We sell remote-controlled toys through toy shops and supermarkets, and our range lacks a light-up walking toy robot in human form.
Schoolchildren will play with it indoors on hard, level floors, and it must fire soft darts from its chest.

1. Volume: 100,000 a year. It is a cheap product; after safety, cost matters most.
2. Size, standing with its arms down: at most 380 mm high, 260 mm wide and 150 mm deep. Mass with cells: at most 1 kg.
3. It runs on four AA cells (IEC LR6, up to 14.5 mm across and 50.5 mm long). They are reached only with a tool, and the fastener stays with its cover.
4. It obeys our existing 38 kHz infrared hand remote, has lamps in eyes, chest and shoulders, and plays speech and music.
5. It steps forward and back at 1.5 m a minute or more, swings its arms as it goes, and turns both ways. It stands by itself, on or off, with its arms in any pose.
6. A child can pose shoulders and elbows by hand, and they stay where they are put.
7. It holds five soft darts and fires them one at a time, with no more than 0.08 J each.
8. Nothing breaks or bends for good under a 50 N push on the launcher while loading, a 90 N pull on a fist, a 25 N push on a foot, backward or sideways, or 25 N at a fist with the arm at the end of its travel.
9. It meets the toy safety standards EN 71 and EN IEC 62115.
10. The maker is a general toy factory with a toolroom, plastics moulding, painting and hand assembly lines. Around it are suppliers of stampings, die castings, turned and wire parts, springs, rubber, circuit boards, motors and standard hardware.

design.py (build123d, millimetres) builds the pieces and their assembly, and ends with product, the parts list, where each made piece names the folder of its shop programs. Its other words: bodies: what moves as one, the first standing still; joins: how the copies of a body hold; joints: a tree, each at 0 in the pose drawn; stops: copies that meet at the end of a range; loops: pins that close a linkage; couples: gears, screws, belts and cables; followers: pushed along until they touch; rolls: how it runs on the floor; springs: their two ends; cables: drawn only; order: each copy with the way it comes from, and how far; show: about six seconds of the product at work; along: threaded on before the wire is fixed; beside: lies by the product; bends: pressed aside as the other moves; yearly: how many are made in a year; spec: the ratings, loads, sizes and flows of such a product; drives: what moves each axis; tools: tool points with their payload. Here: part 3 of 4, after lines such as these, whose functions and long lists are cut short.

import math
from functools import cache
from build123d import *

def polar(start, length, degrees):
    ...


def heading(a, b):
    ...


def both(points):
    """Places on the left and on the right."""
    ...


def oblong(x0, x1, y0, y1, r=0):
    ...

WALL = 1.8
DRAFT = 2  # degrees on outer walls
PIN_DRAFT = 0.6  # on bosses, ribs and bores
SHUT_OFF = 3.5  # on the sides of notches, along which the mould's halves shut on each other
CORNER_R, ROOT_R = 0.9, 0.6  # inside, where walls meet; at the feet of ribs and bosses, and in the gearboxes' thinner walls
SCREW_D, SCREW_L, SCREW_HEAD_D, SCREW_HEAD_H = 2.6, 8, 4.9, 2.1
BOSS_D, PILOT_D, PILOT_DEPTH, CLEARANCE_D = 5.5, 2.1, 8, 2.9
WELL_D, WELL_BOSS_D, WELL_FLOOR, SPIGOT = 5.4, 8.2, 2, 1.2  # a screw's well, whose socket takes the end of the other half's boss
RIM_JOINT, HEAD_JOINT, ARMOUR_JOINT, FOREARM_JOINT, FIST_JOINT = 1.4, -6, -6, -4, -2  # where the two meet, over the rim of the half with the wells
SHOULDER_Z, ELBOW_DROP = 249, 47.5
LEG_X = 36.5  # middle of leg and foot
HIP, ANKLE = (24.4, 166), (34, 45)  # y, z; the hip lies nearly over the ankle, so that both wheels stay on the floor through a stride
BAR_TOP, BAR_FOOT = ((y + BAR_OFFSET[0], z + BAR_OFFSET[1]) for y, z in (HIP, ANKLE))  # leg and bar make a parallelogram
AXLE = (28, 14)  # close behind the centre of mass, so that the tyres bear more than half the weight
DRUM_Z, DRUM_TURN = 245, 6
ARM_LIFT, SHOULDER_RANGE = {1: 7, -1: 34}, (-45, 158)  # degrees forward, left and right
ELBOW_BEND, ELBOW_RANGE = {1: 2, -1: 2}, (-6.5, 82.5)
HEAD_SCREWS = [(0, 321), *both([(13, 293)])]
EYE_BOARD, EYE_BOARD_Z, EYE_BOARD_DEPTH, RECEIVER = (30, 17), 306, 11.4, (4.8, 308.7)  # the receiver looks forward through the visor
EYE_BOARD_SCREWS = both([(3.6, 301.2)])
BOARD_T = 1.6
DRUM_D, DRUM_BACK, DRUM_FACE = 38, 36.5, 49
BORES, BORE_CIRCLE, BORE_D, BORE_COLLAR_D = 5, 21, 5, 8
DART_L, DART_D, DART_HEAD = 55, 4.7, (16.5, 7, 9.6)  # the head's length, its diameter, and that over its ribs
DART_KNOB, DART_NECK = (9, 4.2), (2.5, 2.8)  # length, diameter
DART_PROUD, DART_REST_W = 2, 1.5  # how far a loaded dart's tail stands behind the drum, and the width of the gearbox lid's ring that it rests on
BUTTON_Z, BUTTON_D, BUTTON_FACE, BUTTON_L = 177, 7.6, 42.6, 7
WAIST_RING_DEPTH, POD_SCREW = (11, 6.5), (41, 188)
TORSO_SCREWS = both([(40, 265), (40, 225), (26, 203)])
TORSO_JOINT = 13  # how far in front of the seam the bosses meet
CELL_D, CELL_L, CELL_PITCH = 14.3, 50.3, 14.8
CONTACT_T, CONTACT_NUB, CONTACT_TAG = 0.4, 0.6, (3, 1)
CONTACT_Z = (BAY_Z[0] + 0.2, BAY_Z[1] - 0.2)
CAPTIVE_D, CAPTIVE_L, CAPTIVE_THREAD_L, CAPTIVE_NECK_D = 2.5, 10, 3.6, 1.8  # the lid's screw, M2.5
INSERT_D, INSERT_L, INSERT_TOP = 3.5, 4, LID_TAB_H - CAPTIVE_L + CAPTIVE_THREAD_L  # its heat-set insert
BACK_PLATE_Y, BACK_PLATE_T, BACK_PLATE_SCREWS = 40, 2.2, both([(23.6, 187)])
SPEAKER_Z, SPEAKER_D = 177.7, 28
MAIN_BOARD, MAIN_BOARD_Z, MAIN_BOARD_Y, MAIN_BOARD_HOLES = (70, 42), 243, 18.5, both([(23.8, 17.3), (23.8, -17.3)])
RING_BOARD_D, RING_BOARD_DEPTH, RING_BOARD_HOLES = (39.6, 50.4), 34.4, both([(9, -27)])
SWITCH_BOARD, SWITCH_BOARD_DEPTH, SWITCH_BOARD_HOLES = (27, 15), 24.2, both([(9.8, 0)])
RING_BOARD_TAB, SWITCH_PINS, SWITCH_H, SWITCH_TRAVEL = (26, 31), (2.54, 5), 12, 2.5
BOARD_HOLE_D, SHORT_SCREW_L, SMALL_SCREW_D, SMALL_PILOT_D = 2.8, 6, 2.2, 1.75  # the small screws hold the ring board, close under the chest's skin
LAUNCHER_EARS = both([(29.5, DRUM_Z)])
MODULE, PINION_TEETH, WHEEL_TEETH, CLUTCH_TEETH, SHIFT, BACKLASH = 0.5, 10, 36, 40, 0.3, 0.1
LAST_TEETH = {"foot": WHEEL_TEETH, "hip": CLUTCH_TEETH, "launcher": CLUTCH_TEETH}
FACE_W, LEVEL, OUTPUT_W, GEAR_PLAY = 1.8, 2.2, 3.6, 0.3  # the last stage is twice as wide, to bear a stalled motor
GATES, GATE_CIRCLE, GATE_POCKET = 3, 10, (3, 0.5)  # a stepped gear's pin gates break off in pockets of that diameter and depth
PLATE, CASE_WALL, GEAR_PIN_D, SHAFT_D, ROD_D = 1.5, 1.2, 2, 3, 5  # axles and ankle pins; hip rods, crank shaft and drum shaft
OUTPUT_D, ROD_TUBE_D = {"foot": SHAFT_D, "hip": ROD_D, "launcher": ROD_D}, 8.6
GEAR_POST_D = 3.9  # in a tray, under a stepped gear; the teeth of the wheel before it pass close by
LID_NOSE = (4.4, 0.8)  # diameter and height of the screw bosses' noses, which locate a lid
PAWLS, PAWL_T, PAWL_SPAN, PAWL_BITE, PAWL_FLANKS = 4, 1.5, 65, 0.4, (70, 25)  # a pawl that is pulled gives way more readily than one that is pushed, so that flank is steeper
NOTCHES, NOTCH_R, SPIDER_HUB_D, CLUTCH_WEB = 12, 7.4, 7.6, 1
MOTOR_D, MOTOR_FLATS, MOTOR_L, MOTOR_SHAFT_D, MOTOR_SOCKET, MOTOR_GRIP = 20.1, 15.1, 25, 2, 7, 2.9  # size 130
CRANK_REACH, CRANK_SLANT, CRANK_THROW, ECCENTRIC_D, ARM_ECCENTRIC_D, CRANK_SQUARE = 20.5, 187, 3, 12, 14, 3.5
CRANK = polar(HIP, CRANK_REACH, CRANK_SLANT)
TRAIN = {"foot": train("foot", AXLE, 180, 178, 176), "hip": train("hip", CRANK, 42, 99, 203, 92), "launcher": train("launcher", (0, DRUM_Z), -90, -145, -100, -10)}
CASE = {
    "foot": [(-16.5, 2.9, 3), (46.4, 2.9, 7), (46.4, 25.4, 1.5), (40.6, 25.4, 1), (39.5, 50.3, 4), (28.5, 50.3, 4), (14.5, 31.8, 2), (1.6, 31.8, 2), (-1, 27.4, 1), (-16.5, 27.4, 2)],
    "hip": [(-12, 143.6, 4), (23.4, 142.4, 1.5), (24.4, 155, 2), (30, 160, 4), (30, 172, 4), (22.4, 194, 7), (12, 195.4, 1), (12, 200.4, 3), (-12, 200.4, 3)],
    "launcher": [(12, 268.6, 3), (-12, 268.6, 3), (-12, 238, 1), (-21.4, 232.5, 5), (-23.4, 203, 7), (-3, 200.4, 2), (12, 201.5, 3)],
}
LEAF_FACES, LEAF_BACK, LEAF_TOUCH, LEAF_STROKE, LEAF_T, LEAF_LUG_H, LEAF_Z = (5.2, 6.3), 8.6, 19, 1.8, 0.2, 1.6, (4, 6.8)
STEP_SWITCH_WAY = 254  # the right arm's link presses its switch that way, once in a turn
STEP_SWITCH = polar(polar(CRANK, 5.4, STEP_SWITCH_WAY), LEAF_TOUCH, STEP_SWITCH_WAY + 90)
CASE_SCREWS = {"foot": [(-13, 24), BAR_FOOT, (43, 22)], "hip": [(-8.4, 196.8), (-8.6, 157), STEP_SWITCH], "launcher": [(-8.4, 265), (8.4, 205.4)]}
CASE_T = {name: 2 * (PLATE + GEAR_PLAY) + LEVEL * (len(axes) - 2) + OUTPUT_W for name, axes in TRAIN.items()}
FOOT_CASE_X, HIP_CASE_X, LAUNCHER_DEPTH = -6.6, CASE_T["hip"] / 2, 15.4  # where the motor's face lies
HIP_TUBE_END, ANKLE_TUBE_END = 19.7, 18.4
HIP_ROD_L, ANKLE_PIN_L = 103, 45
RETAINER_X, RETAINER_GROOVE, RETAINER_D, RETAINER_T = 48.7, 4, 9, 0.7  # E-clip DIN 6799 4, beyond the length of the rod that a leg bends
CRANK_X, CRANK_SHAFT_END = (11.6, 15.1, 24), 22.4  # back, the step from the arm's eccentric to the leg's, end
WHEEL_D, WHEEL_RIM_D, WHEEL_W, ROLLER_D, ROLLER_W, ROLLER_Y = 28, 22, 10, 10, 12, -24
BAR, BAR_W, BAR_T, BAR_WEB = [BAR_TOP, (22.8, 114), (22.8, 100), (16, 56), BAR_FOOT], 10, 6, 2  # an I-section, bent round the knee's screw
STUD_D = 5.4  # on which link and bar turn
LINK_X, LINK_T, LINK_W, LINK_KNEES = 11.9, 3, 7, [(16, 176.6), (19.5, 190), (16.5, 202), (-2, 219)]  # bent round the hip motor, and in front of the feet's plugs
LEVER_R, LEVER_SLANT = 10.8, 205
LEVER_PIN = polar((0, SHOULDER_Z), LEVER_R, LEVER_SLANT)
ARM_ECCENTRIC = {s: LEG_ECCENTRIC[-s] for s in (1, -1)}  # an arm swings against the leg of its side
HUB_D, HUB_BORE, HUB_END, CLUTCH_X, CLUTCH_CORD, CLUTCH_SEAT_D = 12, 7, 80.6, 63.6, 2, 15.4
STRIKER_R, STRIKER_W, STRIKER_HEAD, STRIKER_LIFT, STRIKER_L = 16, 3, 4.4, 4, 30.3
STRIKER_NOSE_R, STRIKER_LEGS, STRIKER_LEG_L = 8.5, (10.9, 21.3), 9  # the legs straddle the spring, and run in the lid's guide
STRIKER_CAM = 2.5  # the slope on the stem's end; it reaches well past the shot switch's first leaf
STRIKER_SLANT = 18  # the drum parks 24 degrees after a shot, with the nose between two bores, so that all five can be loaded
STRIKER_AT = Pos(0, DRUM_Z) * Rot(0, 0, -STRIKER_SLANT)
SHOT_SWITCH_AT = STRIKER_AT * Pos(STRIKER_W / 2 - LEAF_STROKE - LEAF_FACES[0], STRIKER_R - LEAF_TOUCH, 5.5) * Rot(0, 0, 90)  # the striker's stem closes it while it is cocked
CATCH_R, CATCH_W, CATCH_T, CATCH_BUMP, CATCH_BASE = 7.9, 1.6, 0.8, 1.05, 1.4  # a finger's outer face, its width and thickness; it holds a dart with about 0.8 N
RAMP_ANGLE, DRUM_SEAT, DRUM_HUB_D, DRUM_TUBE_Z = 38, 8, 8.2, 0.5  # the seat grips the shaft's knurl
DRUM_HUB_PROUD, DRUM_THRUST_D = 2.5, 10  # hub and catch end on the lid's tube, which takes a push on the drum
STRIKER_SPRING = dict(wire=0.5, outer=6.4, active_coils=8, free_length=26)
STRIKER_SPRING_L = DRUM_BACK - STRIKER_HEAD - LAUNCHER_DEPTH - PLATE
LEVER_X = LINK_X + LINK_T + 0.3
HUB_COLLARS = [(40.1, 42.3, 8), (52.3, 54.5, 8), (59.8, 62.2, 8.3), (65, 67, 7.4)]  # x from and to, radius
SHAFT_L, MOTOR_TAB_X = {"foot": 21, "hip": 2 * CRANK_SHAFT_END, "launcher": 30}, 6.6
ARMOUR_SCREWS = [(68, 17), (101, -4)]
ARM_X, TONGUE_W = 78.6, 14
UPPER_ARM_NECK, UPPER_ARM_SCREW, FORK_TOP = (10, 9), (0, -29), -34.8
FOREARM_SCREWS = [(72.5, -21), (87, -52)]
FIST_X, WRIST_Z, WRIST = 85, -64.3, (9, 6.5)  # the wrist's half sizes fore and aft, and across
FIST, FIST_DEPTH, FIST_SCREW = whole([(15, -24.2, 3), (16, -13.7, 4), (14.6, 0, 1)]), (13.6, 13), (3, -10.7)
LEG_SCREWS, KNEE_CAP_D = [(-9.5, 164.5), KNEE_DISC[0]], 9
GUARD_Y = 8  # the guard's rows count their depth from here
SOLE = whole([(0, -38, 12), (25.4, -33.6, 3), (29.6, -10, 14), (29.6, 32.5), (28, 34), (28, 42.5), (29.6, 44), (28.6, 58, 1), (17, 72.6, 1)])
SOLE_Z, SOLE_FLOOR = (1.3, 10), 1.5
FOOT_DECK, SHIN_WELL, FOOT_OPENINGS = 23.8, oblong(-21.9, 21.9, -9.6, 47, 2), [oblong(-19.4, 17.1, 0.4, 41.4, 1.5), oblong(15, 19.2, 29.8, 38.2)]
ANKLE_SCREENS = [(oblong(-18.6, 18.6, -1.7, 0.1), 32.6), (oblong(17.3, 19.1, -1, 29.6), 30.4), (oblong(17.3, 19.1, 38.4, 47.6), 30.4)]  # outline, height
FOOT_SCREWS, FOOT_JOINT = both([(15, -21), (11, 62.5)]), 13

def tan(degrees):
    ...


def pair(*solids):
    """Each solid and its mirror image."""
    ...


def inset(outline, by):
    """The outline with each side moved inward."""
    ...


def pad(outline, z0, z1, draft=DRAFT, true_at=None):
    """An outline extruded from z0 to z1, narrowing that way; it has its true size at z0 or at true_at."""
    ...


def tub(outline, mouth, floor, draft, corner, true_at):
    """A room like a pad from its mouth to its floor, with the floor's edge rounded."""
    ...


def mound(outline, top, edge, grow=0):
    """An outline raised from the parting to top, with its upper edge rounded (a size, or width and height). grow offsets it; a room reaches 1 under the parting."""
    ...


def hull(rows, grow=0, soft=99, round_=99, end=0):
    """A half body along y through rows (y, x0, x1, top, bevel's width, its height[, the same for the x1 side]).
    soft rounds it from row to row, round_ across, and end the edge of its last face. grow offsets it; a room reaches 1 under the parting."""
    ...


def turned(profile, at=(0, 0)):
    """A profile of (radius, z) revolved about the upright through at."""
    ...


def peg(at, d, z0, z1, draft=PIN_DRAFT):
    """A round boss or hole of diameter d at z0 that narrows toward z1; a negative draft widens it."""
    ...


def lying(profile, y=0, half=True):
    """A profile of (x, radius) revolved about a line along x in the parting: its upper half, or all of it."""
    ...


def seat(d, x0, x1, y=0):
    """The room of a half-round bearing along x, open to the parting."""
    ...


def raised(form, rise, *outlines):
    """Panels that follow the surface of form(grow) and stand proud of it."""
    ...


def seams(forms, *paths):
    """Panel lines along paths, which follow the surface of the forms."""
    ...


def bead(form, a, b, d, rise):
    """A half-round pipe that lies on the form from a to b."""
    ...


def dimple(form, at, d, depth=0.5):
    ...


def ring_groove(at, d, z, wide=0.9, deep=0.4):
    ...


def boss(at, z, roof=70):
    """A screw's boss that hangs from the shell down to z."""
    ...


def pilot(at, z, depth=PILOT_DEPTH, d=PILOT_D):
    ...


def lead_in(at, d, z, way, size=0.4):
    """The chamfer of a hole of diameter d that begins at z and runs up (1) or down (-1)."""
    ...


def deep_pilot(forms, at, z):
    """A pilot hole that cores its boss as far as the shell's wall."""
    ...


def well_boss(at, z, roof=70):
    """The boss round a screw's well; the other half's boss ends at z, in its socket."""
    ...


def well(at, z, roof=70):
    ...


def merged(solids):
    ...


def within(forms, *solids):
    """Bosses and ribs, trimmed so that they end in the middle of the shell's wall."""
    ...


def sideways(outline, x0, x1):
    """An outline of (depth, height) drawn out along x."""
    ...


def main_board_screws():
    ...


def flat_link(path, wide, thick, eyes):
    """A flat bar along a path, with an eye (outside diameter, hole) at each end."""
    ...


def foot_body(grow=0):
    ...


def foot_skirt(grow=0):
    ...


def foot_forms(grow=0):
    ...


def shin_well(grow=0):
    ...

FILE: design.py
def make_foot_cover():
    x0, x1 = FOOT_CASE_X - CASE_T["foot"] + 2, FOOT_CASE_X - 2
    with BuildPart() as cover:
        add(foot_forms())
        add(raised(foot_body, 1, oblong(-9.4, 9.4, -26.4, -19.4, 0.6), oblong(-9.4, 9.4, -18, -11, 0.6)))
        add([bead(foot_body(1), (-7.4, y), (7.4, y), 1.3, 0.6) for y in (-24.6, -22.9, -21.2, -16.2, -14.5, -12.8)])  # treads
        add(hull([(-31.6, -10.4, 10.4, 8, 0.6, 0.6), (-28.8, -10, 10, 23.4, 0.6, 0.6), (-26, -10, 10, 23.4, 0.6, 0.6)], 0, 0, 0))  # toe cap
        add([dimple(foot_body(), at, 3, 0.4) for at in both([(15.4, -23)])], mode=Mode.SUBTRACT)
        add(pair(*seams([foot_body, foot_skirt], [(10.4, -17.6), (29, -17.6)])), mode=Mode.SUBTRACT)
        add([merged(foot_forms(-WALL)) - shin_well(WALL), shin_well(), *[pad(outline, 19, FOOT_DECK + 0.2, -1, FOOT_DECK) for outline in FOOT_OPENINGS]], mode=Mode.SUBTRACT)
        add([pad(outline, FOOT_DECK - 0.5, top, 1.2) for outline, top in ANKLE_SCREENS])
        on_case = [pad(oblong(x0, x1, y - 0.65, y + 0.65), z + 0.1 - SOLE_Z[1], top, -PIN_DRAFT) for y, z, top in ((-6, CASE["foot"][-1][1], FOOT_DECK - 0.9), (43.4, CASE["foot"][2][1], FOOT_DECK - 0.9))]
        on_pin = pair(pad(oblong(7, 9.2, ROLLER_Y - 4, ROLLER_Y + 4), 32, ROLLER_D / 2 + 1.1 - SOLE_Z[1], PIN_DRAFT))
        add(within(foot_forms, *on_case, *on_pin, *[boss(at, FOOT_JOINT - SOLE_Z[1]) for at in FOOT_SCREWS]))
        add([deep_pilot(foot_forms, at, FOOT_JOINT - SOLE_Z[1]) for at in FOOT_SCREWS], mode=Mode.SUBTRACT)
    return cover.part


def sole_tray(grow=0):
    return pad(inset(SOLE, -grow), -(grow < 0), SOLE_Z[1] - SOLE_Z[0] + max(grow, -SOLE_FLOOR), DRAFT, 0)


def make_sole():
    """Seen from below, so the gearbox lies on +x."""
    ground, floor, joint = SOLE_Z[1], SOLE_Z[1] - SOLE_Z[0] - SOLE_FLOOR, SOLE_Z[1] - FOOT_JOINT
    x0, x1 = -FOOT_CASE_X - 0.1, CASE_T["foot"] - FOOT_CASE_X + 0.1
    (y0, *_), (y1, *_) = CASE["foot"][:2]
    pin = ground - ROLLER_D / 2
    with BuildPart() as sole:
        add(mound(SOLE, SOLE_Z[1] - SOLE_Z[0], 2.2))
        add([pad(oblong(-4.8, 4.8, y, y + 2.6, 0.6), floor - 0.6, ground - 0.6) for y in (-36.2, 69.2)])  # skids
        add(sole_tray(-2.4), mode=Mode.SUBTRACT)
        fillet(sole.edges().filter_by_position(Axis.Z, floor - 0.01, floor + 0.01).filter_by(lambda edge: edge.bounding_box().size.Z < 0.01), CORNER_R)
        add([well_boss(at, joint, floor + 0.5) for at in FOOT_SCREWS])
        fillet(sole.edges(Select.NEW), ROOT_R)
        stops = [oblong(x0 + 1, x1 - 1, y0 - 1.6, y0 - 0.1), oblong(x0 + 1, x1 - 1, y1 + 0.1, y1 + 1.6), oblong(x1, x1 + 1.5, -10, -2), oblong(x1, x1 + 1.5, 30, 38), oblong(x0 - 1.5, x0, 8, 13)]
        add([pad(outline, floor + 0.5, -3 if k < 2 else 2, PIN_DRAFT) for k, outline in enumerate(stops)])  # the gearbox's pocket
        motor_end, (motor_y, motor_z) = FOOT_CASE_X + MOTOR_L + 0.25, TRAIN["foot"][0]
        add(pad(oblong(-motor_end - 2.2, -motor_end, motor_y - 9, motor_y - 3.8), floor + 0.5, ground - motor_z, PIN_DRAFT))  # keeps the motor in its socket
        add(pair(pad(oblong(6.6, 9.4, ROLLER_Y - 4, ROLLER_Y + 4), floor + 0.5, pin - 1.05, PIN_DRAFT)))
        with Locations((0, ROLLER_Y, pin + 1.03)):
            Box(20.4, 2.1, 3, align=(Align.CENTER, Align.CENTER, Align.MAX), mode=Mode.SUBTRACT)
        with Locations((0, 0, floor + SOLE_FLOOR / 2)):
            with Locations((0, ROLLER_Y)):
                Box(ROLLER_W + 0.8, ROLLER_D + 1.4, SOLE_FLOOR + 1, mode=Mode.SUBTRACT)
            with Locations((0, AXLE[0])):
                Box(WHEEL_W + 2, 20, SOLE_FLOOR + 1, mode=Mode.SUBTRACT)
        add([well(at, joint, ground) for at in FOOT_SCREWS], mode=Mode.SUBTRACT)
    return sole.part


# ======== Gears, gearboxes and the pieces that they move

BASE = (Align.CENTER, Align.CENTER, Align.MIN)
TOP = (Align.CENTER, Align.CENTER, Align.MAX)


@cache
def teeth(count, shift):
    """Outline of an involute gear with a pressure angle of 20 degrees; a tooth lies on +x."""
    pressure = math.radians(20)
    pitch = MODULE * count / 2
    base, tip, root = pitch * math.cos(pressure), pitch + MODULE * (0.95 + shift), pitch - MODULE * (1.25 - shift)
    half = (MODULE * (math.pi / 2 + 2 * shift * math.tan(pressure)) - BACKLASH / 2) / (2 * pitch) + math.tan(pressure) - pressure

    def flank(r):
        roll = math.acos(min(base / r, 1))
        return math.degrees(half - math.tan(roll) + roll)

    radii, edges = (root, (max(root, base) + tip) / 2, tip), []
    for k in range(count):
        at = 360 * k / count
        up, down = ([polar((0, 0), r, at + way * flank(r)) for r in radii] for way in (-1, 1))
        edges += [Edge.make_three_point_arc(*up), Edge.make_line(up[2], down[2]), Edge.make_three_point_arc(*down[::-1]), Edge.make_line(down[0], polar((0, 0), root, at + 360 / count - flank(root)))]
    return Face(Wire(edges))


def make_pinion():
    """The gate's face, z = 0, looks away from the motor."""
    with BuildPart() as pinion:
        extrude(teeth(PINION_TEETH, SHIFT), -2 * FACE_W, dir=(0, 0, 1))
        Hole((MOTOR_SHAFT_D - 0.05) / 2)
        add(lead_in((0, 0), MOTOR_SHAFT_D - 0.05, -2 * FACE_W, 1, 0.3), mode=Mode.SUBTRACT)
    return pinion.part


def gear_gates():
    return [polar((0, 0), GATE_CIRCLE / 2, 360 * k / GATES) for k in range(GATES)]


def stepped_gear(driven_w):
    """A wheel, and a pinion as long as the wheel that it drives is wide."""
    with BuildPart() as gear:
        extrude(teeth(WHEEL_TEETH, -SHIFT), -FACE_W, dir=(0, 0, 1))
        extrude(teeth(PINION_TEETH, SHIFT), -LEVEL - driven_w, dir=(0, 0, 1))
        Hole((GEAR_PIN_D + 0.1) / 2)
        add([peg(at, GATE_POCKET[0], 0, -GATE_POCKET[1], 20) for at in gear_gates()], mode=Mode.SUBTRACT)
    return gear.part


def make_stepped_gear():
    return stepped_gear(FACE_W)


def make_long_stepped_gear():
    return stepped_gear(OUTPUT_W)


def make_output_gear():
    with BuildPart() as gear:
        extrude(teeth(WHEEL_TEETH, -SHIFT), -OUTPUT_W, dir=(0, 0, 1))
        add(turned([(3.2, -OUTPUT_W), (6.8, -OUTPUT_W), (6.7, -FACE_W), (3.3, -FACE_W)]), mode=Mode.SUBTRACT)
        Hole((SHAFT_D - 0.06) / 2)
        add(lead_in((0, 0), SHAFT_D - 0.06, 0, -1, 0.3), mode=Mode.SUBTRACT)
    return gear.part


def detent(tip, root):
    """A pawl's nose or its notch on +x, from the radius of its tip back to that of its root."""
    steep, flat = ((tip - root) / tan(flank) for flank in PAWL_FLANKS)
    return [(root, -0.15 - steep), (tip, -0.15), (tip, 0.15), (root, 0.15 + flat)]


def make_clutch_gear():
    """Turns freely on the spider's hub; the pawls lie in its pocket."""
    with BuildPart() as gear:
        extrude(teeth(CLUTCH_TEETH, -SHIFT), -OUTPUT_W, dir=(0, 0, 1))
        with BuildSketch(Plane.XY.offset(-CLUTCH_WEB)):
            Circle(NOTCH_R)
            with PolarLocations(0, NOTCHES, PAWL_SPAN):
                Polygon(*[(x, y + math.copysign(0.03, y)) for x, y in detent(NOTCH_R + PAWL_BITE + 0.04, NOTCH_R - 0.3)], align=None)
        extrude(amount=-OUTPUT_W, mode=Mode.SUBTRACT)
        Hole(SPIDER_HUB_D / 2 + 0.08)
    return gear.part


def make_clutch_spider():
    outer, middle = NOTCH_R - 0.3, NOTCH_R - 0.3 - PAWL_T / 2
    with BuildPart() as spider:
        with BuildSketch(Plane.XY.offset(-OUTPUT_W)) as pawls:
            Circle(SPIDER_HUB_D / 2)
            for k in range(PAWLS):
                at = 360 * k / PAWLS
                SlotArc(Edge.make_three_point_arc(*[polar((0, 0), middle, at + a) for a in (0, PAWL_SPAN / 2, PAWL_SPAN + 4)]), PAWL_T)
                with Locations(Rot(0, 0, at)):
                    Rectangle(middle, PAWL_T, align=(Align.MIN, Align.CENTER))  # spoke
                with Locations(Rot(0, 0, at + PAWL_SPAN)):
                    Polygon((middle, -0.6), *detent(NOTCH_R + PAWL_BITE, outer), (middle, 1.1), align=None)
            fillet([v for v in pawls.vertices() if math.hypot(v.X, v.Y) < middle and min(abs(v.X), abs(v.Y)) < PAWL_T], ROOT_R)  # both ends of each spoke
        extrude(amount=OUTPUT_W - CLUTCH_WEB - 0.1)
        Cylinder(SPIDER_HUB_D / 2, OUTPUT_W, align=TOP)
        Hole((ROD_D - 0.04) / 2)
        add(lead_in((0, 0), ROD_D - 0.04, 0, -1, 0.3), mode=Mode.SUBTRACT)
    return spider.part


def gear_top(k):
    """Where the k-th wheel from the motor has its upper face."""
    return -PLATE - GEAR_PLAY - LEVEL * k


def motor_turn(name):
    """A flat of the motor's can faces the first gear."""
    return heading(*TRAIN[name][:2]) - 90


def can(grow=0):
    with BuildSketch() as outline:
        Circle(MOTOR_D / 2 + grow)
        Rectangle(2 * MOTOR_D, MOTOR_FLATS + 2 * grow, mode=Mode.INTERSECT)
    return outline.sketch


def motor_seat():
    """Grips the can's front; its corner is smaller than the can's round."""
    with BuildPart() as room:
        extrude(can(-0.02), MOTOR_GRIP)
        fillet(room.faces().sort_by(Axis.Z)[0].edges(), ROOT_R)
    return room.part


def tube(at, z, way, steps):
    """A bearing tube that stands on z: (diameter, length from z) of each step."""
    profile, start = [(0, z - way * 0.5)], -0.5
    for d, length in steps:
        profile += [(d / 2, z + way * start), (d / 2 - (length - start) * tan(PIN_DRAFT), z + way * length)]
        start = length
    return turned(profile + [(0, z + way * start)], at)


def case_tubes(name, lid):
    """Place and steps of the tubes that carry the rods, the ankle pin and the output shaft."""
    if name == "hip":
        return [(at, [(ROD_TUBE_D + 0.15, end - HIP_CASE_X)]) for at, end in ((HIP, HIP_TUBE_END), (BAR_TOP, HIP_TUBE_END), (CRANK, CRANK_X[0] - 0.2))]
    if name == "foot":
        return [] if lid else [(ANKLE, [(7.6, ANKLE_TUBE_END - FOOT_CASE_X)]), (AXLE, [(6.4, -FOOT_CASE_X - WHEEL_W / 2 - 0.3)])]
    return [((0, DRUM_Z), [(DRUM_THRUST_D, DRUM_BACK - DRUM_HUB_PROUD - 0.1 - LAUNCHER_DEPTH - CASE_T[name])])] if lid else []


def link_guides(z, way):
    """A cross of ribs round the crank's tube, which keeps the arm's link on its eccentric."""
    y, up, top = *CRANK, z + way * (CRANK_X[0] - 0.3 - HIP_CASE_X)
    return [pad(oblong(y - a, y + a, up - b, up + b), z - way * 0.5, top, PIN_DRAFT) for a, b in ((11, 0.65), (0.65, 11))]


def case_bores(name):
    return [TRAIN[name][-1], *{"hip": [HIP, BAR_TOP], "foot": [ANKLE], "launcher": []}[name]]


def striker_slot(r0, r1, z0, z1, grow=0, draft=PIN_DRAFT, true_at=None):
    """A prism round the striker's path, from one radius of the drum to another."""
    half = STRIKER_W / 2 + 0.1 + grow
    return STRIKER_AT * pad(oblong(-half, half, r0, r1), z0, z1, draft, true_at)


def on_striker():
    return polar((0, DRUM_Z), STRIKER_R, 90 - STRIKER_SLANT)


def tray_bores(name):
    reach = {at: steps[-1][1] for at, steps in case_tubes(name, False)}
    stem_guide = striker_slot(STRIKER_R - STRIKER_W / 2 - 0.1, STRIKER_R + STRIKER_W / 2 + 0.1, -2, 7, true_at=6)
    return [peg(at, OUTPUT_D[name] + 0.12, reach.get(at, 0) + 0.1, -2, -PIN_DRAFT) for at in case_bores(name)] + [stem_guide] * (name == "launcher")


def leaf_stop(foot):
    """A rib along a leaf switch's block, which keeps it from turning."""
    return pad(oblong(-3, 3, -LEAF_BACK - 1.35, -LEAF_BACK - 0.05), foot, 2, PIN_DRAFT, 0)


def step_switch_at():
    return Pos(*STEP_SWITCH, -CASE_T["hip"] - LID_NOSE[1]) * Rot(0, 0, STEP_SWITCH_WAY + 90) * Rot(0, 180, 0)


def roots_on(part, z):
    """The feet of the bosses, tubes and ribs that stand free on a plate's face at that height."""
    plate = part.faces().filter_by(Plane.XY).filter_by_position(Axis.Z, z - 0.01, z + 0.01).sort_by(SortBy.AREA)[-1]
    return [edge for wire in plate.inner_wires() for edge in wire.edges()]


def gear_tray(name):
    axes, rim = TRAIN[name], PLATE - CASE_T[name]
    motor = Location((*axes[0], 0), (0, 0, motor_turn(name)))
    with BuildPart() as tray:
        add(pad(CASE[name], 0, rim, PIN_DRAFT))
        add(tub(inset(CASE[name], CASE_WALL), rim - 1, -PLATE, PIN_DRAFT, ROOT_R, -PLATE), mode=Mode.SUBTRACT)
        extrude(motor * can(1.4), MOTOR_SOCKET, taper=1)
        add([peg(at, 5.8, -0.5, 1.4, 2) for at in axes[1:-1]] + [peg(at, GEAR_POST_D, -1, gear_top(k) + 0.15) for k, at in enumerate(axes[1:-1]) if k])
        add([peg(at, BOSS_D + 0.2, -1, rim) for at in CASE_SCREWS[name]] + [tube(at, 0, 1, steps) for at, steps in case_tubes(name, False)])
        add([peg(at, LID_NOSE[0], rim, rim - LID_NOSE[1], 15) for at in CASE_SCREWS[name]])
        add(peg(polar(axes[-1], OUTPUT_D[name] / 2 + 2.7, heading(*axes[-2:])), 2.6, gear_top(len(axes) - 2) + 0.15, -1, -PIN_DRAFT))  # takes the output gear's end play
        if name == "foot":
            stud_end = BAR_T / 2 + 0.2 - FOOT_CASE_X
            add(tube(BAR_FOOT, 0, 1, [(7, stud_end - BAR_T - 0.3), (STUD_D, stud_end)]))
            add(peg(BAR_FOOT, PILOT_D, stud_end + 0.1, -2), mode=Mode.SUBTRACT)
        if name == "hip":
            add(link_guides(0, 1))
        if name == "launcher":
            post = SHOT_SWITCH_AT.position
            add([peg(on_striker(), 7.4, -0.5, 6), peg((post.X, post.Y), BOSS_D + 0.1, -0.5, post.Z), SHOT_SWITCH_AT * leaf_stop(-post.Z - 0.5)])
            add(peg((post.X, post.Y), PILOT_D, post.Z + 0.1, -2, 0.3), mode=Mode.SUBTRACT)
        if name == "hip":
            fillet(roots_on(tray, 0), ROOT_R)
        add(ring_groove((0, 0), GATE_CIRCLE, 0, 2.4, 0.3).rotate(Axis.X, 180).translate((*axes[1], -PLATE)), mode=Mode.SUBTRACT)  # the first wheel's gates pass here
        add(motor * motor_seat(), mode=Mode.SUBTRACT)
        extrude(motor * Pos(0, 0, MOTOR_GRIP) * can(0.04), MOTOR_SOCKET, taper=-1, mode=Mode.SUBTRACT)
        add([peg(axes[0], 6.3, -2, 1, 0), *[peg(at, GEAR_PIN_D + 0.02, 0.3, -9, -PIN_DRAFT) for at in axes[1:-1]], *[pilot(at, rim - LID_NOSE[1], 7.6) for at in CASE_SCREWS[name]]], mode=Mode.SUBTRACT)
        add(tray_bores(name), mode=Mode.SUBTRACT)
    return tray.part


def lid_sockets(name):
    inside = PLATE - CASE_T[name]
    return [peg(at, LID_NOSE[0] + 0.15, inside + 0.1, inside - LID_NOSE[1] - 0.05, 15) for at in CASE_SCREWS[name]]


def gear_lid(name):
    axes, face, d = TRAIN[name], -CASE_T[name], OUTPUT_D[name]
    with BuildPart() as lid:
        add(pad(inset(CASE[name], 0.1), face + PLATE, face))
        if name == "launcher":
            add(pad(oblong(-LAUNCHER_EARS[0][0] - 4, LAUNCHER_EARS[0][0] + 4, DRUM_Z - 6.5, DRUM_Z + 6.5, 2), face + PLATE, face))
            rest = LAUNCHER_DEPTH + DART_PROUD - DRUM_BACK
            with BuildSketch(Plane.XY.offset(face)) as ribs:
                with Locations(axes[-1]):
                    Circle((BORE_CIRCLE + DART_REST_W) / 2)  # a ring behind the bores stops the darts, and takes the push of loading
                    Circle((BORE_CIRCLE - DART_REST_W) / 2, mode=Mode.SUBTRACT)
                    with GridLocations(0, 9.2, 1, 2):
                        Rectangle(2 * LAUNCHER_EARS[0][0] + 2, 2.3)  # stiffen the ears
                fillet([v for v in ribs.vertices() if abs(v.X) < BORE_CIRCLE and abs(v.Y - DRUM_Z) > 1], CORNER_R)
            extrude(amount=rest - face, taper=PIN_DRAFT)
            fillet(lid.edges().filter_by_position(Axis.Z, face - 0.01, face + 0.01).filter_by(lambda edge: edge.is_interior), ROOT_R)
            add([peg(axes[-1], 17, face - 4.3, rest - 1, -20),  # the ribs are lower under the catch, and where the drum's ramps pass
                 turned([(11.5, rest - 1), (12.5, face - 4.3), (16.2, face - 4.3), (16.3, face - 2.8), (35, face - 2.8), (35, rest - 1)], axes[-1])], mode=Mode.SUBTRACT)
            guide = face - 2.6  # the striker's guide ends behind the ramps and the darts' tails
            add([striker_slot(4.6, STRIKER_LEGS[1] + 1.5, face + 0.5, guide, 1.6), peg(on_striker(), STRIKER_SPRING["outer"] + 3.6, face + 0.5, guide)])
            add([striker_slot(STRIKER_LEGS[0] - 0.1, STRIKER_LEGS[1] + 0.1, guide - 0.1, face + 2, true_at=face + PLATE), striker_slot(STRIKER_NOSE_R - 0.4, STRIKER_R, guide - 0.1, face, true_at=face + PLATE),
                 peg(on_striker(), STRIKER_SPRING["outer"] + 0.6, guide - 0.1, face + 2)], mode=Mode.SUBTRACT)
            add(striker_slot(STRIKER_NOSE_R, STRIKER_R, rest - 0.1, guide, 0.5), mode=Mode.SUBTRACT)  # the ring's gap for the striker
        add([tube(at, face, -1, steps) for at, steps in case_tubes(name, True)])
        if name == "hip":
            add(link_guides(face, -1))
            fillet(roots_on(lid, face), ROOT_R)
            add([step_switch_at() * leaf_stop(-LID_NOSE[1] - 0.5), step_switch_at() * pad(oblong(-2.5, 2.5, -LEAF_BACK - 0.5, -1), -LID_NOSE[1] - 0.5, 0)])
        add([peg(at, BOSS_D + 0.7, face + 0.5, face - LID_NOSE[1], 2) for at in CASE_SCREWS[name]])
        add([peg(at, 5, face + 0.5, face - 1.3, 2) for at in axes[1:-1]] + [peg(at, 4.2, face + 1, gear_top(k) - FACE_W - LEVEL - 0.15) for k, at in enumerate(axes[1:-2])])
        add([peg(at, wide, face + 1, face + PLATE + GEAR_PLAY / 2) for at, wide in zip(axes[-2:], (4.2, d + 3))])  # take the end play of the last two gears
        add([peg(at, GEAR_PIN_D + 0.02, face - 0.3, 0, -PIN_DRAFT) for at in axes[1:-1]], mode=Mode.SUBTRACT)
        mouths = [gear_top(k) - FACE_W - LEVEL - 0.15 for k in range(len(axes) - 3)] + [face + PLATE + GEAR_PLAY / 2]
        add([lead_in(at, GEAR_PIN_D + 0.05, z, -1, 0.3) for at, z in zip(axes[1:-1], mouths)], mode=Mode.SUBTRACT)
        add([peg(at, CLEARANCE_D, face - 1, face + 2) for at in CASE_SCREWS[name] + LAUNCHER_EARS * (name == "launcher")], mode=Mode.SUBTRACT)
        add(lid_sockets(name), mode=Mode.SUBTRACT)
        reach = {at: steps[-1][1] for at, steps in case_tubes(name, True)}
        add([peg(at, d + 0.12, face + PLATE + GEAR_PLAY, face - reach.get(at, 0) - 0.1, -PIN_DRAFT) for at in case_bores(name)], mode=Mode.SUBTRACT)
    return lid.part


def make_foot_gear_tray():
    return gear_tray("foot")


def make_foot_gear_lid():
    return gear_lid("foot")


def make_hip_gear_tray():
    return gear_tray("hip")


def make_hip_gear_lid():
    return gear_lid("hip")


def make_launcher_gear_tray():
    return gear_tray("launcher")


def make_launcher_gear_lid():
    return gear_lid("launcher")


def wire_pin(d, length):
    with BuildPart() as pin:
        Cylinder(d / 2, length, align=BASE)
        chamfer(pin.edges().filter_by(GeomType.CIRCLE), d / 10)
    return pin.part


def make_axle():
    return wire_pin(SHAFT_D, SHAFT_L["foot"])


def make_crank_shaft():
    """Its square ends clock the cranks, which stop on its shoulders and grip the knurls behind them."""
    square = CRANK_SHAFT_END - CRANK_X[1]
    with BuildPart() as shaft:
        Cylinder(ROD_D / 2 - 0.1, SHAFT_L["hip"], align=BASE)
        Box(CRANK_SQUARE, CRANK_SQUARE, SHAFT_L["hip"], align=BASE, mode=Mode.INTERSECT)
        with Locations((0, 0, square)):
            Cylinder(ROD_D / 2, SHAFT_L["hip"] - 2 * square, align=BASE)
    return shaft.part


def make_drum_shaft():
    return wire_pin(ROD_D, SHAFT_L["launcher"])


def rod_grooves():
    """Where each groove for an E-clip begins and ends."""
    near, far = HIP_ROD_L / 2 - RETAINER_X - RETAINER_T - 0.05, HIP_ROD_L / 2 - RETAINER_X
    return [(near, far), (HIP_ROD_L - far, HIP_ROD_L - near)]


def make_hip_rod():
    with BuildPart() as rod:
        add(wire_pin(ROD_D, HIP_ROD_L))
        add([turned([(RETAINER_GROOVE / 2, z0), (ROD_D, z0), (ROD_D, z1), (RETAINER_GROOVE / 2, z1)]) for z0, z1 in rod_grooves()], mode=Mode.SUBTRACT)
    return rod.part


def make_wheel():
    """Its web is on the gearbox's side, z = 0."""
    rim, bore = WHEEL_RIM_D / 2, (SHAFT_D - 0.06) / 2
    with BuildPart() as wheel:
        with BuildSketch(Plane.XZ):
            Polygon((bore, 0.4), (bore + 0.4, 0), (rim + 1.2, 0), (rim + 1.2, 1), (rim + 0.05, 1), (rim - 0.05, WHEEL_W - 0.4), (rim - 0.4, WHEEL_W), (rim - 1.5, WHEEL_W), (rim - 1.7, 1.6),
                    (3.4, 1.6), (3.2, 7), (bore, 7), align=None)
        revolve()
    return wheel.part

def make_tyre():
    with BuildPart() as tyre:
        Cylinder(WHEEL_D / 2, WHEEL_W - 1.4, align=BASE)
        Hole(WHEEL_RIM_D / 2 - 0.25)
        fillet(tyre.edges().filter_by(GeomType.CIRCLE).group_by(SortBy.RADIUS)[-1].sort_by(Axis.Z)[-1], 0.8)
    return tyre.part


def make_roller():
    r, end = ROLLER_D / 2, ROLLER_W / 2
    half = [(r - 0.06, end - 0.4), (r - 0.4, end), (r - 1.1, end), (r - 1.2, 1), (2.25, 1), (2.15, end), (1.1, end)]
    with BuildPart() as roller:
        with BuildSketch(Plane.XZ):
            Polygon((r, 0), *half, (1.05, 0), *[(x, -z) for x, z in reversed(half)], align=None)
        revolve()
    return roller.part


def make_crank():
    """Two opposed eccentrics round the shaft: the leg's above z = 0, on the square, and the arm's below."""
    back, _, end = (x - CRANK_X[1] for x in CRANK_X)
    bore, square, square_l = ROD_D - 0.05, oblong(*[s * CRANK_SQUARE / 2 for s in (-1, 1, -1, 1)]), CRANK_SHAFT_END - CRANK_X[1]
    with BuildPart() as crank:
        for x, top, d in ((CRANK_THROW, end, ECCENTRIC_D), (-CRANK_THROW, back, ARM_ECCENTRIC_D)):
            way, r = math.copysign(1, top), d / 2
            add(turned([(0, 0), (r + 0.04, 0), (r - 0.04, top - way * 0.4), (r - 0.4, top), (0, top)], (x, 0)))
            add(peg((x, 0), d - 3.4, top + way, way * 1.2, 1) - peg((0, 0), ROD_D + 3, 0, top + 2 * way, 1), mode=Mode.SUBTRACT)  # cored
        Cylinder(bore / 2, -back, align=TOP, mode=Mode.SUBTRACT)
        add(lead_in((0, 0), bore, back, 1, 0.6), mode=Mode.SUBTRACT)
        add(pad(square, 0, square_l + 0.3, PIN_DRAFT, square_l - 2) & peg((0, 0), bore, 0, square_l + 1), mode=Mode.SUBTRACT)  # tightens on the shaft as it goes on
    return crank.part


def make_arm_link():
    return flat_link([CRANK, *LINK_KNEES, LEVER_PIN], LINK_W, LINK_T, [(ARM_ECCENTRIC_D + 4.5, ARM_ECCENTRIC_D + 0.3), (STUD_D + 3.6, STUD_D + 0.25)])


def hub_bores(beyond=1):
    bore = [(LEVER_X - beyond, HUB_BORE / 2 + 0.3), (LEVER_X - 0.5, HUB_BORE / 2 + 0.3), (HUB_END + 0.5, HUB_BORE / 2 - 0.3)]
    return [lying(bore, 0, False), seat(PILOT_D, LINK_X - beyond, LEVER_X + 4.2, LEVER_R)]


def make_shoulder_hub():
    """A hollow shaft along x, with its lever toward +y."""
    r, profile = HUB_D / 2, [(LEVER_X, HUB_D / 2)]
    for x0, x1, top in HUB_COLLARS:
        profile += [(x0, r), (x0 + 0.3, top), (x1 - 0.3, top), (x1, r)]
    lever = oblong(LEVER_X, LEVER_X + 3, r - 2, LEVER_R + 3.6)
    with BuildPart() as hub:
        add(lying([*profile, (HUB_END - 0.5, r), (HUB_END, r - 0.5)], 0, False))
        add([pad(lever, 0, 3.8, 1), pad(lever, 0, -3.8, 1), lying([(LINK_X - 0.2, STUD_D / 2 - 0.03), (LEVER_X + 0.5, STUD_D / 2), (LEVER_X + 5.2, STUD_D / 2), (LEVER_X + 5.5, 0.5)], LEVER_R, False)])
        add(hub_bores(), mode=Mode.SUBTRACT)
    return hub.part


def drum_bores():
    return [polar((0, 0), BORE_CIRCLE / 2, 90 + 360 * k / BORES) for k in range(BORES)]


def dart_bores():
    """Each steps down from the dart's shaft to its knob, amid a loaded dart's neck, so that the soft shaft can't wedge there."""
    mouth, step, knob = DRUM_FACE - DRUM_BACK + 2, DART_KNOB[0] + DART_NECK[0] / 2 - DART_PROUD, DART_KNOB[1] / 2 + 0.1
    return [turned([(0, -0.5), (knob - 0.04, -0.5), (knob + 0.06, step), (BORE_D / 2 - 0.04, step), (BORE_D / 2 + 0.02, mouth), (0, mouth)], at) for at in drum_bores()]


def catch_slots():
    """Open each bore toward the hub, for a finger of the catch."""
    slot = pad(oblong(-CATCH_W / 2 - 0.5, CATCH_W / 2 + 0.5, DRUM_HUB_D / 2 + 1, BORE_CIRCLE / 2 - 0.9), -0.5, DART_KNOB[0] + DART_NECK[0] - DART_PROUD + 0.4, SHUT_OFF)
    return [slot.rotate(Axis.Z, 360 * k / BORES) for k in range(BORES)]


def make_drum():
    """The skirt's back is z = 0. The ramps behind it lift the striker, and drop it as a bore comes in line."""
    r, face, bore, hub = DRUM_D / 2, DRUM_FACE - DRUM_BACK, ROD_D / 2 - 0.05, DRUM_HUB_D / 2
    cliff = math.degrees(math.asin(STRIKER_W / 2 / (r - 2.1)))
    lifts = [(RAMP_ANGLE * k / 5, STRIKER_LIFT * (1 - k / 5) - 0.04 * k) for k in range(6)]
    sections = [Wire.make_polygon([(r - 2.1, 0.05, 0.5), (r - 0.1, 0.05, 0.5), (r - 0.2, -0.05, -lift), (r - 2, -0.05, -lift)]).rotate(Axis.Z, -angle) for angle, lift in lifts]
    ramp = Solid.make_loft(sections)
    with BuildPart() as drum:
        with BuildSketch(Plane.XZ):
            Polygon((r, 0), (r - 0.25, face - 0.6), (r - 0.85, face), (r - 2.2, face), (r - 2.5, face - 0.3), (2.6, face - 0.3), (2.4, face + 0.6), (0, face + 0.6), (0, face - 3.6), (bore, face - 3.6),
                    (bore, face - 6.5), (bore + 0.05, 0.8), (bore + 0.05, 0.4 - DRUM_HUB_PROUD), (bore + 0.45, -DRUM_HUB_PROUD),  # a straight land at each end of the seat
                    (hub - 0.04, -DRUM_HUB_PROUD), (hub + 0.1, face - WALL), (r - 2.45, face - WALL), (r - 2.2, 0), align=None)
        revolve()
        with PolarLocations(0, BORES, 90 - cliff):
            add(ramp)
        add([peg(at, 7.6, face - 1, DRUM_TUBE_Z) for at in drum_bores()] + [peg(at, BORE_COLLAR_D, face - 1, face + 1.5, 4) for at in drum_bores()])
        fillet(drum.edges().filter_by(GeomType.CIRCLE).filter_by_position(Axis.Z, face - WALL - 0.01, face - WALL + 0.01), ROOT_R)
        add(dart_bores() + catch_slots(), mode=Mode.SUBTRACT)
    return drum.part


def catch_crest():
    """How far the fingers' bumps stand from the catch's base: just in front of a loaded dart's knob."""
    return DART_KNOB[0] - DART_PROUD - DRUM_TUBE_Z + 0.5


def catch_strip(inner, top):
    """The tapered sides of a finger, which bends as if it had its width throughout."""
    return pad(oblong(-CATCH_W / 2, CATCH_W / 2, inner, BORE_CIRCLE), -1, top, SHUT_OFF, catch_crest() / 4)


def make_dart_catch():
    """Pressed on the drum's hub, up to its tubes at z = 0. A finger drops into the neck of each dart, and the striker's blow pushes the knob past it."""
    inner, crest = CATCH_R - CATCH_T, catch_crest()
    side = [(inner - 0.1, -0.2), (CATCH_R - 0.06, -0.2), (CATCH_R, crest - 1.2), (CATCH_R + CATCH_BUMP, crest), (CATCH_R + CATCH_BUMP - 0.02, crest + 0.4), (CATCH_R - 0.1, crest + 1.7), (inner + 0.08, crest + 1.7)]
    finger = sideways([(z, r) for r, z in side], -CATCH_W, CATCH_W) & catch_strip(0, crest + 2)
    with BuildPart() as catch:
        Cylinder(CATCH_R - 0.1, CATCH_BASE, align=TOP)
        Cylinder(DRUM_THRUST_D / 2 + 0.2, DRUM_TUBE_Z + DRUM_HUB_PROUD, align=TOP)
        Hole(DRUM_HUB_D / 2 - 0.12)
        with PolarLocations(0, BORES):
            add(finger)
    return catch.part


def make_dart():
    """Along x from its tail: knob, neck, shaft, and a blunt head with four ribs."""
    (knob_l, knob), (neck_l, neck), (head_l, head, ribs) = DART_KNOB, DART_NECK, DART_HEAD
    shaft, nape = knob_l + neck_l, DART_L - head_l
    with BuildPart() as dart:
        with BuildSketch():
            with BuildLine():
                Polyline((DART_L, 0), (0, 0), (0.1, 1.3), (0.6, 1.7), (knob_l - 3.4, knob / 2), (knob_l - 0.4, knob / 2), (knob_l + 0.3, neck / 2), (shaft - 0.05, neck / 2), (shaft, DART_D / 2), (nape, DART_D / 2),
                         (nape + 0.1, head / 2 - 0.7))
                ThreePointArc((nape + 0.1, head / 2 - 0.7), (nape + 6.5, head / 2), (DART_L - 1.9, 2.3))
                ThreePointArc((DART_L - 1.9, 2.3), (DART_L - 0.55, 1.5), (DART_L, 0))
            make_face()
        revolve(axis=Axis.X)
        rib = pad([(nape + 0.6, -1.5), (nape + 3.5, -ribs / 2, 1.5), (nape + 6, -ribs / 2 + 0.2, 2), (DART_L - 2.4, -2), (DART_L - 2.4, 2), (nape + 6, ribs / 2 - 0.2, 2), (nape + 3.5, ribs / 2, 1.5), (nape + 0.6, 1.5)], 0, 0.65)
        add([rib.rotate(Axis.X, turn) for turn in range(0, 360, 90)])
    return dart.part


def make_striker():
    """x runs back from its face, y out from the drum's axis. Its legs run in the lid and its stem in the tray; the stem's sloping end works the shot switch."""
    inner, outer = STRIKER_LEGS
    with BuildPart() as striker:
        with BuildSketch():
            with Locations((0, STRIKER_NOSE_R)):
                Rectangle(STRIKER_W, DRUM_D / 2 - STRIKER_NOSE_R, align=Align.MIN)
            with Locations((STRIKER_W - 0.4, inner)):
                Rectangle(STRIKER_LEG_L - STRIKER_W + 0.4, outer - inner, align=Align.MIN)
            with Locations((STRIKER_HEAD, STRIKER_R)):
                Rectangle(STRIKER_LEG_L, STRIKER_SPRING["outer"] + 0.6, align=(Align.MIN, Align.CENTER), mode=Mode.SUBTRACT)  # the spring's seat
                Rectangle(STRIKER_L - STRIKER_HEAD, STRIKER_W, align=(Align.MIN, Align.CENTER))
        extrude(amount=-STRIKER_W)
        chamfer(striker.edges().group_by(Axis.X)[-1].sort_by(Axis.Z)[0], STRIKER_CAM)
    return striker.part


def make_striker_spring():
    with BuildPart() as spring:
        Cylinder(STRIKER_SPRING["outer"] / 2, STRIKER_SPRING_L, align=BASE)
        Hole(STRIKER_SPRING["outer"] / 2 - STRIKER_SPRING["wire"])
    return spring.part


# ======== Circuit boards

def bare_board(size, holes):
    with BuildPart() as board:
        with BuildSketch():
            Rectangle(*size)
            with Locations(*holes):
                Circle(BOARD_HOLE_D / 2, mode=Mode.SUBTRACT)
        extrude(amount=BOARD_T)
    return board.part


def make_main_board():
    return bare_board(MAIN_BOARD, MAIN_BOARD_HOLES)


def make_eye_board():
    return bare_board(EYE_BOARD, [(x, z - EYE_BOARD_Z) for x, z in EYE_BOARD_SCREWS])


def make_switch_board():
    with BuildPart() as board:
        add(bare_board(SWITCH_BOARD, SWITCH_BOARD_HOLES))
        with GridLocations(*SWITCH_PINS, 3, 2):
            Hole(0.45)
    return board.part


def make_ring_board():
    inner, outer = (d / 2 for d in RING_BOARD_D)
    with BuildPart() as board:
        with BuildSketch():
            Circle(outer)
            Rectangle(*RING_BOARD_TAB, align=(Align.CENTER, Align.MAX))
            Circle(inner, mode=Mode.SUBTRACT)
            with Locations(*RING_BOARD_HOLES):
                Circle(BOARD_HOLE_D / 2, mode=Mode.SUBTRACT)
        extrude(amount=BOARD_T)
    return board.part


# ======== Bought parts

def make_motor():
    with BuildPart() as motor:
        extrude(can(), -(MOTOR_L - 5))
        fillet(motor.faces().sort_by(Axis.Z)[-1].edges(), 0.9)
        extrude(can(-0.5), -MOTOR_L)  # end cap
        Cylinder(3.05, 1.6, align=BASE)
        Cylinder(MOTOR_SHAFT_D / 2 + 0.02, 5.2, mode=Mode.SUBTRACT)
        with Locations((0, 0, -MOTOR_L)):
            Cylinder(3.05, 1.5, align=TOP)  # rear bearing
            with GridLocations(2 * MOTOR_TAB_X, 0, 2, 1):
                Box(0.4, 2, 3, align=TOP)  # terminals
    return motor.part


def make_motor_shaft():
    return wire_pin(MOTOR_SHAFT_D, 11.5)


def tapping_screw(length, d=SCREW_D, washer_d=0):
    r, head, high = d / 2, SCREW_HEAD_D / SCREW_D * d / 2, SCREW_HEAD_H / SCREW_D * d
    flange = [(washer_d / 2, 0), (washer_d / 2, 0.6), (head, 0.6)] if washer_d else [(head, 0)]
    with BuildPart() as screw:
        with BuildSketch(Plane.XZ):
            Polygon((0, -length), (0.1 * d, -length), (r, 0.8 * d - length), (r, 0), *flange, (head, 0.6 * high), (0.67 * head, high), (0, high), align=None)
        revolve()
        with Locations((0, 0, high)):
            Box(d, 0.6, high, mode=Mode.SUBTRACT)
            Box(0.6, d, high, mode=Mode.SUBTRACT)
    return screw.part


def make_screw():
    return tapping_screw(SCREW_L)


def make_small_screw():
    return tapping_screw(SHORT_SCREW_L, SMALL_SCREW_D)


def make_washer_head_screw():
    return tapping_screw(SHORT_SCREW_L, washer_d=7)


def make_captive_screw():
    """A pan head on a neck, with the thread at its tip only."""
    r, neck, tip = CAPTIVE_D / 2, CAPTIVE_NECK_D / 2, -CAPTIVE_L
    with BuildPart() as screw:
        add(turned([(0, tip), (r - 0.3, tip), (r, tip + 0.3), (r, tip + CAPTIVE_THREAD_L), (neck, tip + CAPTIVE_THREAD_L), (neck, 0), (2 * r, 0), (2 * r, 1), (1.5, SCREW_HEAD_H), (0, SCREW_HEAD_H)]))
        with Locations((0, 0, SCREW_HEAD_H)):
            Box(CAPTIVE_D, 0.6, SCREW_HEAD_H, mode=Mode.SUBTRACT)
            Box(0.6, CAPTIVE_D, SCREW_HEAD_H, mode=Mode.SUBTRACT)
    return screw.part


def make_insert():
    with BuildPart() as insert:
        Cylinder(INSERT_D / 2, INSERT_L, align=TOP)
        Hole(CAPTIVE_D / 2)
    return insert.part


def make_retainer():
    """An E-clip, open toward +x."""
    with BuildPart() as retainer:
        Cylinder(RETAINER_D / 2, RETAINER_T, align=BASE)
        Hole(RETAINER_GROOVE / 2)
        Box(RETAINER_D, 0.84 * RETAINER_GROOVE, RETAINER_T, align=(Align.MIN, Align.CENTER, Align.MIN), mode=Mode.SUBTRACT)
    return retainer.part


def make_switch_leaf():
    """Its tag points to -x; the cam presses it toward -y."""
    with BuildPart() as leaf:
        with Locations((-7, 0, LEAF_Z[0])):
            Box(LEAF_TOUCH + 9, LEAF_T, LEAF_Z[1] - LEAF_Z[0], align=(Align.MIN, Align.MAX, Align.MIN))
    return leaf.part


def make_leaf_switch():
    """The block in which both leaves are set, and its fixing lug."""
    with BuildPart() as switch:
        Cylinder(2.9, LEAF_LUG_H, align=BASE)
        Box(5.8, 4, LEAF_LUG_H, align=(Align.CENTER, Align.MAX, Align.MIN))
        Hole(CLEARANCE_D / 2)
        with Locations((0, -LEAF_BACK)):
            Box(8, 5, LEAF_Z[1] + 0.5, align=(Align.CENTER, Align.MIN, Align.MIN))
        with Locations(*[(0, -y) for y in LEAF_FACES]):
            add(make_switch_leaf(), mode=Mode.SUBTRACT)
    return switch.part


def o_ring(bore, cord):
    with BuildPart() as ring:
        Torus((bore + cord) / 2, cord / 2)
    return ring.part


def make_cell():
    with BuildPart() as cell:
        Cylinder(CELL_D / 2, CELL_L - 1.2, align=BASE)
        chamfer(cell.edges().filter_by(GeomType.CIRCLE), 0.4)
        Cylinder(2.55, CELL_L, align=BASE)
    return cell.part


def contact(*poles):
    """A plate on z = 0 with a nub for each plus and a conical spring for each minus; y runs from the bay's floor, through which its tag goes."""
    spring = CONTACT_Z[1] - CONTACT_Z[0] - CELL_L - 2 * CONTACT_T - CONTACT_NUB + 0.2
    with BuildPart() as plate:
        with Locations((0, CELL_D / 2)):
            Box(CELL_PITCH * (len(poles) - 1) + 9, 9, CONTACT_T, align=BASE)
        Box(CONTACT_TAG[0], CELL_D / 2, CONTACT_T, align=(Align.CENTER, Align.MIN, Align.MIN))
        Box(CONTACT_TAG[0] + 0.04, WALL + 2.5, CONTACT_TAG[1], align=(Align.CENTER, Align.MAX, Align.MIN))
        for k, pole in enumerate(poles):
            at = (CELL_PITCH * (k - (len(poles) - 1) / 2), CELL_D / 2)
            add(peg(at, 4, CONTACT_T, CONTACT_T + CONTACT_NUB, 40) if pole == "+" else turned([(4, 0.2), (2.4, CONTACT_T + spring), (1.8, CONTACT_T + spring), (3.4, 0.2)], at))
    return plate.part


def make_speaker():
    r = SPEAKER_D / 2
    with BuildPart() as speaker:
        with BuildSketch(Plane.XZ):
            Polygon((0, -0.8), (4.8, -1.8), (r - 2, -0.5), (r - 2, 0), (r, 0), (r, -1.1), (r - 2.3, -1.1), (r - 2.6, -3.1), (6.75, -3.1), (6.75, -5), (0, -5), align=None)
        revolve()
    return speaker.part


def make_lamp():
    with BuildPart() as lamp:
        Cylinder(2.5, 8.6, align=BASE)
        fillet(lamp.edges().group_by(Axis.Z)[-1], 2.4)
        Cylinder(2.9, 1, align=BASE)
        Box(3, 0.5, 4, align=TOP)
    return lamp.part


def make_switch_body():
    with BuildPart() as body:
        Box(7, 7, 7.2, align=BASE)
        with Locations((0, 0, 7.2)):
            Box(3.2, 3.2, 3, mode=Mode.SUBTRACT)
        with Locations((0, 0, 6.5)):
            Box(4.2, 4.2, SWITCH_TRAVEL + 1.05, align=TOP, mode=Mode.SUBTRACT)
        with GridLocations(*SWITCH_PINS, 3, 2):
            Box(0.6, 0.3, 3.5, align=TOP)
    return body.part


def make_switch_stem():
    with BuildPart() as stem:
        with Locations((0, 0, 5.48)):
            Box(4, 4, 1, align=BASE)
            Box(3, 3, SWITCH_H - 5.48, align=BASE)
    return stem.part


# ======== Where the pieces lie

FRONT, BACK = Plane.XZ.location, Plane((0, 0, 0), (-1, 0, 0), (0, 1, 0)).location
OUT = {1: Plane.YZ.location, -1: Plane((0, 0, 0), (0, -1, 0), (-1, 0, 0)).location}  # toward the left and the right
FLIP = Rot(0, 180, 0)
SIDES = (1, -1)
ARM = {s: Pos(0, 0, SHOULDER_Z) * Rot(-ARM_LIFT[s], 0, 0) for s in SIDES}
FORE = {s: ARM[s] * Pos(0, 0, -ELBOW_DROP) * Rot(-ELBOW_BEND[s], 0, 0) for s in SIDES}
LEG = {s: Pos(s * LEG_X, 0, 0) for s in SIDES}
SOLE_AT = {s: LEG[s] * Pos(0, 0, SOLE_Z[1]) * FLIP for s in SIDES}
GUARD = {s: LEG[s] * Pos(0, GUARD_Y, 0) * FRONT for s in SIDES}
GEARBOXES = [("left foot", "foot", LEG[1] * Pos(FOOT_CASE_X, 0, 0) * OUT[1]), ("right foot", "foot", LEG[-1] * Pos(FOOT_CASE_X, 0, 0) * OUT[1]),
             ("hip", "hip", Pos(HIP_CASE_X, 0, 0) * OUT[1]), ("launcher", "launcher", Pos(0, -LAUNCHER_DEPTH, 0) * BACK)]
DRUM_AT = FRONT * Pos(0, DRUM_Z, DRUM_BACK) * Rot(0, 0, -DRUM_TURN)
STRIKER_FRAME = GEARBOXES[3][2] * STRIKER_AT * Pos(0, 0, LAUNCHER_DEPTH)  # y out along the striker, z back from the seam
DARTS = [Pos(78 + 8 * k, 30 + 18 * (k % 2), 1.85) * Rot(0, 0, -90) * Rot(0, -2.6, 0) * Rot(45, 0, 0) for k in range(BORES)]
LEAF_SWITCHES = GEARBOXES[2][2] * step_switch_at(), GEARBOXES[3][2] * SHOT_SWITCH_AT
CELL_X = [(k - 1.5) * CELL_PITCH for k in range(4)]


def lever_angle(s):
    """Where the link from that side's crank holds the lever."""
    shoulder, link = (0, SHOULDER_Z), math.dist(CRANK, LEVER_PIN)
    span = math.dist(shoulder, ARM_ECCENTRIC[s])
    return heading(shoulder, ARM_ECCENTRIC[s]) - math.degrees(math.acos((span ** 2 + LEVER_R ** 2 - link ** 2) / (2 * span * LEVER_R)))


def lever_pin(s):
    return polar((0, SHOULDER_Z), LEVER_R, lever_angle(s))


def hub_at(s):
    return Pos(0, 0, SHOULDER_Z) * Rot(lever_angle(s), 0, 0) * Rot(0, 90 - 90 * s, 0)


def link_at(s):
    turn = heading(ARM_ECCENTRIC[s], lever_pin(s)) - heading(CRANK, LEVER_PIN)
    return Pos(s * (LINK_X + LINK_T / 2) - LINK_T / 2, 0, 0) * OUT[1] * Pos(*ARM_ECCENTRIC[s]) * Rot(0, 0, turn) * Pos(-CRANK[0], -CRANK[1])


def gear_places(name):
    """Pinion, stepped gears and output gear in their case, turned so that the teeth mesh."""
    axes, turns = TRAIN[name], [0]
    for wheel, pinion in zip(axes[:0:-1], axes[-2::-1]):
        way = heading(wheel, pinion)
        turns.insert(0, way + 180 + 180 / PINION_TEETH + (way - turns[0]) * (WHEEL_TEETH if turns[1:] else LAST_TEETH[name]) / PINION_TEETH)
    return [Pos(*at, gear_top(max(k - 1, 0))) * Rot(0, 0, turn) for k, (at, turn) in enumerate(zip(axes, turns))]


def in_wells(place, spots, joint):
    return [place * Pos(*at, joint + WELL_FLOOR) for at in spots]


# Every screw of the long kind, by what it closes
SCREWS = {
    "head": in_wells(BACK, HEAD_SCREWS, HEAD_JOINT),
    "eye board": [FRONT * Pos(*at, EYE_BOARD_DEPTH) * FLIP for at in EYE_BOARD_SCREWS],
    "torso": in_wells(BACK, TORSO_SCREWS, -TORSO_JOINT),
    "main board": [Pos(x, MAIN_BOARD_Y - BOARD_T, z) * FRONT for x, z in main_board_screws()],
    "launcher ears": [FRONT * Pos(*at, LAUNCHER_DEPTH + CASE_T["launcher"] - PLATE) * FLIP for at in LAUNCHER_EARS],
    "switch board": [FRONT * Pos(x, BUTTON_Z + y, SWITCH_BOARD_DEPTH) * FLIP for x, y in SWITCH_BOARD_HOLES],
    "waist pods": [BACK * Pos(*at, WAIST_RING_DEPTH[1]) for at in both([POD_SCREW])],
    "back plate": [BACK * Pos(*at, BACK_PLATE_Y + BACK_PLATE_T) for at in BACK_PLATE_SCREWS],
    "shot switch": [LEAF_SWITCHES[1] * Pos(0, 0, LEAF_LUG_H)],
    **{f"{box} gearbox": [place * Pos(*at, -CASE_T[name] - LID_NOSE[1] - LEAF_LUG_H * (at == STEP_SWITCH)) * FLIP for at in CASE_SCREWS[name]] for box, name, place in GEARBOXES},
}
for s, side in zip(SIDES, ("left", "right")):
    SCREWS[f"{side} armour"] = in_wells(ARM[s] * BACK, [(-s * x, y) for x, y in ARMOUR_SCREWS], ARMOUR_JOINT)
    SCREWS[f"{side} upper arm"] = in_wells(ARM[s] * Pos(s * ARM_X, 0, 0) * BACK, [UPPER_ARM_SCREW], RIM_JOINT)
    SCREWS[f"{side} forearm"] = in_wells(FORE[s] * BACK, [(-s * x, y) for x, y in FOREARM_SCREWS], FOREARM_JOINT)
    SCREWS[f"{side} fist"] = in_wells(FORE[s] * Pos(s * FIST_X, 0, WRIST_Z) * OUT[-s], [(-s * FIST_SCREW[0], FIST_SCREW[1])], FIST_JOINT)
    SCREWS[f"{side} leg"] = in_wells(LEG[s] * OUT[s], [(s * y, z) for y, z in LEG_SCREWS], RIM_JOINT)
    SCREWS[f"{side} sole"] = in_wells(SOLE_AT[s], FOOT_SCREWS, SOLE_Z[1] - FOOT_JOINT)
SMALL_SCREWS = [FRONT * Pos(x, DRUM_Z + y, RING_BOARD_DEPTH) * FLIP for x, y in RING_BOARD_HOLES]
STUD_SCREWS = [Pos(s * (LINK_X - 0.2), *lever_pin(s)) * OUT[-s] for s in SIDES] + [LEG[s] * Pos(BAR_T / 2 + 0.2, *BAR_FOOT) * OUT[1] for s in SIDES]
